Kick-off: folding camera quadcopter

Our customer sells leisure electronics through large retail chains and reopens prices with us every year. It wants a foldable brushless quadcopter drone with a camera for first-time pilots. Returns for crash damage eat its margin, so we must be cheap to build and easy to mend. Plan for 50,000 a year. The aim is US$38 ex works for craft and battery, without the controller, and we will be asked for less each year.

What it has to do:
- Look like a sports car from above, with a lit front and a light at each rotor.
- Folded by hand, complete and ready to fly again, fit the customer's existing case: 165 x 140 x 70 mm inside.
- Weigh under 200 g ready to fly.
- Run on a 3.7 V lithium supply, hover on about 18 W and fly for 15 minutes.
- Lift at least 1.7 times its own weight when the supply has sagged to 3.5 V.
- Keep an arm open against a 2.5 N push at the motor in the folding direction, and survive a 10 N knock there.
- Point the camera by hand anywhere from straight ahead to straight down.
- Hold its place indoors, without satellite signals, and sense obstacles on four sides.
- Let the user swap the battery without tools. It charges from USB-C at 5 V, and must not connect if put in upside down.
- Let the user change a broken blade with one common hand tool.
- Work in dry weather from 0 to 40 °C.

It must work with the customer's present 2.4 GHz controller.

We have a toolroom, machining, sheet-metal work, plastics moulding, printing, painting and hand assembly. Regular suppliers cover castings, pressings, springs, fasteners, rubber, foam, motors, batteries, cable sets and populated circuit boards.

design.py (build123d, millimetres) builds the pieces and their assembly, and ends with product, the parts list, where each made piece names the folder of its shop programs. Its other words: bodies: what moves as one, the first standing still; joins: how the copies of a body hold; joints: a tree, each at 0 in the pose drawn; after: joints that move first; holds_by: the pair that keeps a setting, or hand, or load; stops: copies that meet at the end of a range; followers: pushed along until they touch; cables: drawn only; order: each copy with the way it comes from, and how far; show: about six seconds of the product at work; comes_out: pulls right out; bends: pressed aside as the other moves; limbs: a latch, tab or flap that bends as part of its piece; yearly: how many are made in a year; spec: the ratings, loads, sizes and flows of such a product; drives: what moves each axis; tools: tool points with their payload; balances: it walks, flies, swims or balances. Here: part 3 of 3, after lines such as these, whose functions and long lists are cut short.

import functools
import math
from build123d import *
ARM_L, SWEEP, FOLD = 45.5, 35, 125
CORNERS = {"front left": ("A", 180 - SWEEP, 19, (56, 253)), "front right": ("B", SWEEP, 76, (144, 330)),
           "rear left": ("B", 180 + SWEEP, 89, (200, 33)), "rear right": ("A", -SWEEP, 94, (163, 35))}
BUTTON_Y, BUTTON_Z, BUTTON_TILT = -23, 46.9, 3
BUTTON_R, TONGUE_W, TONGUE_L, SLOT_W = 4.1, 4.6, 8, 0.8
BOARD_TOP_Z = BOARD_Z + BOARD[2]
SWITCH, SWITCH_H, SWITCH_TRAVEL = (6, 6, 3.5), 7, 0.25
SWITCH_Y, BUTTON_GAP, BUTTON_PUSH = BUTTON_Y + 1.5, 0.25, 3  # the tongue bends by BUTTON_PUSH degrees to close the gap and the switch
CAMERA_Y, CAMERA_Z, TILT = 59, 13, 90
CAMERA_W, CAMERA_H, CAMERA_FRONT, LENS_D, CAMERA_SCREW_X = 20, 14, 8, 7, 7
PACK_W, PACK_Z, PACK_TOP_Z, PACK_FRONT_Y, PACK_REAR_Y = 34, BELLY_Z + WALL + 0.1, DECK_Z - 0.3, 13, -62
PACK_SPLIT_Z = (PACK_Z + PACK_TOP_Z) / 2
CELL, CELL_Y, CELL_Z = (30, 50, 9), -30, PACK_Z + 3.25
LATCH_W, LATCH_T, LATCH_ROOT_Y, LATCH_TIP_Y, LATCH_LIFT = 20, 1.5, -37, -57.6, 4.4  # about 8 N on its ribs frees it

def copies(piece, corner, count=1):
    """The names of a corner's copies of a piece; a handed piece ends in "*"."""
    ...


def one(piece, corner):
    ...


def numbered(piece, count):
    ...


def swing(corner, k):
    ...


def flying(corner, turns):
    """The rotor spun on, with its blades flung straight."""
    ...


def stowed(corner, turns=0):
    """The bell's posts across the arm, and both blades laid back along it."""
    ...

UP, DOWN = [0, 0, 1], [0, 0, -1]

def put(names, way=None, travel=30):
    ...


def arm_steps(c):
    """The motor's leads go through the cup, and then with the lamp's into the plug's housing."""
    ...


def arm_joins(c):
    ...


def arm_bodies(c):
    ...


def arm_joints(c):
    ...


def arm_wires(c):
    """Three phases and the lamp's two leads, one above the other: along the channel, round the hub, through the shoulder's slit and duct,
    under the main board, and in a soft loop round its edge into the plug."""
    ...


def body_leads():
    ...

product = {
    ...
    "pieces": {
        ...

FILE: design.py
        "Camera module": {"bought": "camera module 8.5 x 8.5, 1080p, 2.8 V 0.2 W, with 21-way ribbon 6.6 wide", "finish": "#0c0c10 plastic", "grams": 1.2},
        "Flow camera": {"bought": "optical-flow camera module 8 x 8, 2.8 V 0.1 W, with ribbon", "finish": "#0c0c10 plastic", "grams": 0.6},
        "Video board": {"bought": "Wi-Fi video and optical-flow module 2.4 GHz, 3.7 V 1.2 W", "finish": "#16406e plastic", "grams": 2.5},
        "Contact block": {"bought": "battery blade connector, 2 poles, 20 A, plug", "material": "brass", "finish": "black plastic", "grams": 0.7},
        "Pack socket": {"bought": "battery blade connector, 2 poles, 20 A, socket", "material": "brass", "finish": "black plastic", "grams": 0.5},
        "Cell": {"bought": "lithium polymer cell 903050, 3.7 V 1350 mAh 15C", "finish": "aluminium", "grams": 25.5},
        "Thermistor": {"bought": "film thermistor NTC 10k, with leads", "finish": "#b5651d plastic", "grams": 0.03},
    },
    "bodies": {
        "body": ["Frame-1"],
        **{name: members for c in CORNERS for name, members in arm_bodies(c).items()},
        "camera": ["Camera front-1", "Camera rear-1", "Camera module-1", *numbered("Camera screw", 2), *numbered("Friction ring", 2)],
        "pack": ["Pack lower-1", "Pack upper-1", "Cell-1", "Cell pad-1", *numbered("Cell end pad", 4), "Thermistor-1", "Pack board-1", "Pack socket-1"],
        "stem": ["Power switch stem-1"],
    },

    "joins": [
        *(join for c in CORNERS for join in arm_joins(c)),
        ["Power switch-1", "Main board-1", "solder"], ["Head socket-1", "Main board-1", "solder"], ["Barometer collar-1", "Main board-1", "glue"], ["Barometer foam-1", "Barometer collar-1", "glue"],
        *([name, "Head board-1", "solder"] for name in (*numbered("Infrared emitter", 4), "Infrared receiver-1")), ["Head plug-1", "Head socket-1", "press"],
        ["Flow camera-1", "Lower shell-1", "glue"],
        ["Pack upper-1", "Pack lower-1", "weld"],
        *([name, "Cell-1", "glue"] for name in ("Cell pad-1", *numbered("Cell end pad", 4), "Thermistor-1", "Pack lower-1")),  # all by adhesive tape
        ["Pack socket-1", "Pack board-1", "solder"],
    ],
    "joints": [
        *(joint for c in CORNERS for joint in arm_joints(c)),
        {"name": "camera tilt", "type": "hinge", "on": "body", "moves": "camera", "at": [0, CAMERA_Y, CAMERA_Z], "axis": [-1, 0, 0], "range": [0, TILT], "holds_by": ["Friction ring-1", "Lower shell-1"]},
        {"name": "pack", "type": "slide", "on": "body", "moves": "pack", "at": [0, CELL_Y, PACK_SPLIT_Z], "axis": [0, -1, 0], "range": [0, 70], "comes_out": True, "after": {"latch": LATCH_LIFT}, "holds_by": ["latch", "Lower shell-1"]},
        {"name": "switch", "type": "slide", "on": "body", "moves": "stem", "at": [0, SWITCH_Y, BOARD_TOP_Z + 3], "axis": DOWN, "range": [0, SWITCH_TRAVEL]},
    ],
    "limbs": [
        {"name": "latch", "of": "Pack lower-1", "box": [[-LATCH_W / 2 - 0.4, LATCH_TIP_Y - 0.4, PACK_Z - 2], [LATCH_W / 2 + 0.4, LATCH_ROOT_Y, PACK_Z + LATCH_T + 0.2]], "at": [0, LATCH_ROOT_Y, PACK_Z + LATCH_T / 2], "axis": [-1, 0, 0], "range": [0, LATCH_LIFT]},
        {"name": "button", "of": "Top shell-1", "box": [[-BUTTON_R - 0.4, BUTTON_Y - TONGUE_L, BOARD_TOP_Z], [BUTTON_R + 0.4, BUTTON_Y + BUTTON_R + 0.4, 48]], "at": [0, BUTTON_Y - TONGUE_L, BUTTON_Z - 1], "axis": [-1, 0, 0], "range": [0, BUTTON_PUSH]},
    ],
    "followers": [{"joint": "switch", "between": ["Power switch stem-1", "button"], "toward": -1}],
    "stops": [
        *({"joint": f"{c} fold", "at": angle, "between": [one("Arm *", c), "Frame-1"]} for c in CORNERS for angle in (0, FOLD)),
        *({"joint": f"{c} blade {k + 1}", "at": end, "between": copies("Blade *", c, 2)} for c in CORNERS for k in (0, 1) for end in swing(c, k)),
        {"joint": "camera tilt", "at": 0, "between": ["Camera front-1", "Camera bracket-1"]}, {"joint": "camera tilt", "at": TILT, "between": ["Camera rear-1", "Camera bracket-1"]},
        {"joint": "latch", "at": LATCH_LIFT, "between": ["latch", "Pack upper-1"]},
    ],
    "bends": [[one("Detent spring", c), one("Arm *", c)] for c in CORNERS],
    # At 9000 rpm a rotor takes 9 mN m and 4.3 A, and lifts 0.9 N. That needs 3.8 V: 2.25 of back-EMF, 1.03 in the 0.24 ohm of winding, wires and driver,
    # and 0.53 in the pack's 0.03 ohm. At 3.7 V the rotors reach 8800 rpm, and at 3.5 V 8450, which still lifts twice the weight. The craft hovers at 6000 rpm.
    "drives": [{"joint": f"{c} rotor", "by": [one("Stator core", c), one("Rotor ring", c)], "rated": 0.006, "peak": 0.009, "speed": 54000} for c in CORNERS],
    "tools": [{"on": "Camera module-1", "at": [0, CAMERA_Y + CAMERA_FRONT, CAMERA_Z], "payload_kg": 0}],
    "balances": True,
    # Rails. VBAT: the pack's cell, 3.7 V, 5 A hovering and 18.5 A at most, by two tabs to the pack board's 20 A fuse and protection, then by the blade
    #   connector and two 18 AWG leads to the main board. +2V8: the regulator that the button wakes, 0.1 A, for the flight controller, gyroscope,
    #   barometer, radio and sensor head. AUX: VBAT behind a 1 A resettable fuse and a switch that is on only while the flight controller is, 0.37 A,
    #   for the video module and the light board. DRIVERS: a second 2.8 V regulator, 30 mA, for the four drivers' controllers; switched off, the craft takes 0.1 mA.
    # Motors: each has its own sensorless driver on the main board (six switches, and a shunt by which it limits the current to 4.5 A and drops a
    #   stalled rotor), and three 26 AWG wires through its arm to the arm's plug. No brake or encoder.
    # Lamps: one switch on the main board, a resistor and two wires through each arm from the same plug, and a plugged pair to the light board; 80 mA in all.
    # Sensor head: four emitters and the receiver, on the six cores of the head's plugged lead. Gyroscope, barometer and radio sit on the main board; the aerial is a wire that lies on the deck.
    # Cameras: a ribbon each to the video module, which takes AUX (0.33 A) and a serial line by a plugged lead of four cores.
    # Pack: the thermistor lies on the cell, and has two leads to the charger.
    # Stop: at the button the flight controller lets go of +2V8 and AUX, and without its pulses the drivers open all their switches. Pulling the pack cuts everything.
    "cables": [*(wire for c in CORNERS for wire in arm_wires(c)), *body_leads()],
    "order": [
        *(arm_steps(c) for c in CORNERS),
        {"group": "camera", "steps": [put("Camera front-1"), put("Camera module-1", [0, -1, 0]), put("Camera rear-1", [0, -1, 0]), put(numbered("Camera screw", 2), [0, -1, 0]),
                                      put("Friction ring-1", [1, 0, 0]), put("Friction ring-2", [-1, 0, 0])]},
        {"group": "belly", "steps": [put("Lower shell-1"), put("Flow camera-1", UP), put("Video board-1", UP), put(numbered("Video screw", 2), UP), put("@camera", UP)]},
        {"group": "controller", "steps": [put("Main board-1"), put(["Power switch-1", "Power switch stem-1"], UP), put(["Head socket-1", *numbered("Arm socket", 4)], UP),
                                          put("Barometer collar-1", UP), put("Barometer foam-1", UP), put(numbered("Grommet", 4), UP), put(numbered("Grommet bush", 4), UP)]},
        {"group": "sensor", "steps": [put("Head board-1"), put(numbered("Infrared emitter", 4), UP), put("Infrared receiver-1", UP)]},
        {"group": "top", "steps": [put("Top shell-1"), put("Light lens-1", DOWN), put("Light board-1", DOWN), put(numbered("Lens screw", 2), DOWN),
                                   put("Head base-1", UP), put("@sensor", UP), put("Head cap-1", UP), put(numbered("Head screw", 2), DOWN)]},
        {"group": "pack circuit", "steps": [put("Pack board-1"), put("Pack socket-1", UP)]},
        {"group": "cell", "steps": [put("Cell-1"), put(["Cell pad-1", "Thermistor-1"], UP), put(numbered("Cell end pad", 4)[:2], [0, 1, 0]), put(numbered("Cell end pad", 4)[2:], [0, -1, 0])]},
        {"group": "pack", "steps": [put("Pack lower-1"), put("@pack circuit", UP), put("@cell", UP), put("Pack upper-1", UP)]},
        put("Frame-1"), put(numbered("Hinge shim", 4), UP), *(put(f"@{c} arm", UP) for c in CORNERS), put(numbered("Detent spring", 4), UP),
        put([one("Shoulder cover *", c) for c in CORNERS], UP), put(numbered("Hinge screw", 4), DOWN),
        put("@controller", UP), put(numbered("Board screw", 4), UP), put(numbered("Arm plug", 4), UP), put("Contact block-1", DOWN),
        put("Camera bracket-1", DOWN), put(numbered("Bracket screw", 2), DOWN), put("@belly", DOWN), put(numbered("Lower shell screw", 4), DOWN),
        put("Head plug-1", UP), put("@top", UP, 40), put(numbered("Top shell screw", 4), DOWN),
        *(put([copies("Blade *", c, 2)[k] for c in CORNERS], UP) for k in (0, 1)), put(numbered("Blade screw", 8), UP),
        put("@pack", [0, -1, 0], 80),
    ],
    "show": [
        {"move": {"button": BUTTON_PUSH}, "seconds": 0.3},
        {"move": {"button": 0}, "light": True, "seconds": 0.3},
        {"move": {name: value for c in CORNERS for name, value in flying(c, 1).items()}, "seconds": 0.7},
        {"move": {"camera tilt": TILT, **{f"{c} rotor": 360 * 5 for c in CORNERS}}, "seconds": 2, "steady": True},
        {"move": {"camera tilt": 0, **{name: value for c in CORNERS for name, value in stowed(c, 6).items()}}, "seconds": 1.2},
        {"move": {f"{c} fold": FOLD for c in CORNERS}, "seconds": 1.5},
    ],
    "spec": {"grams": 145, "volts": 3.7, "watts": 18, "run_hours": 0.25, "loads": [{"on": one("Bell", c), "newtons": 0.9, "way": UP} for c in CORNERS]},
}
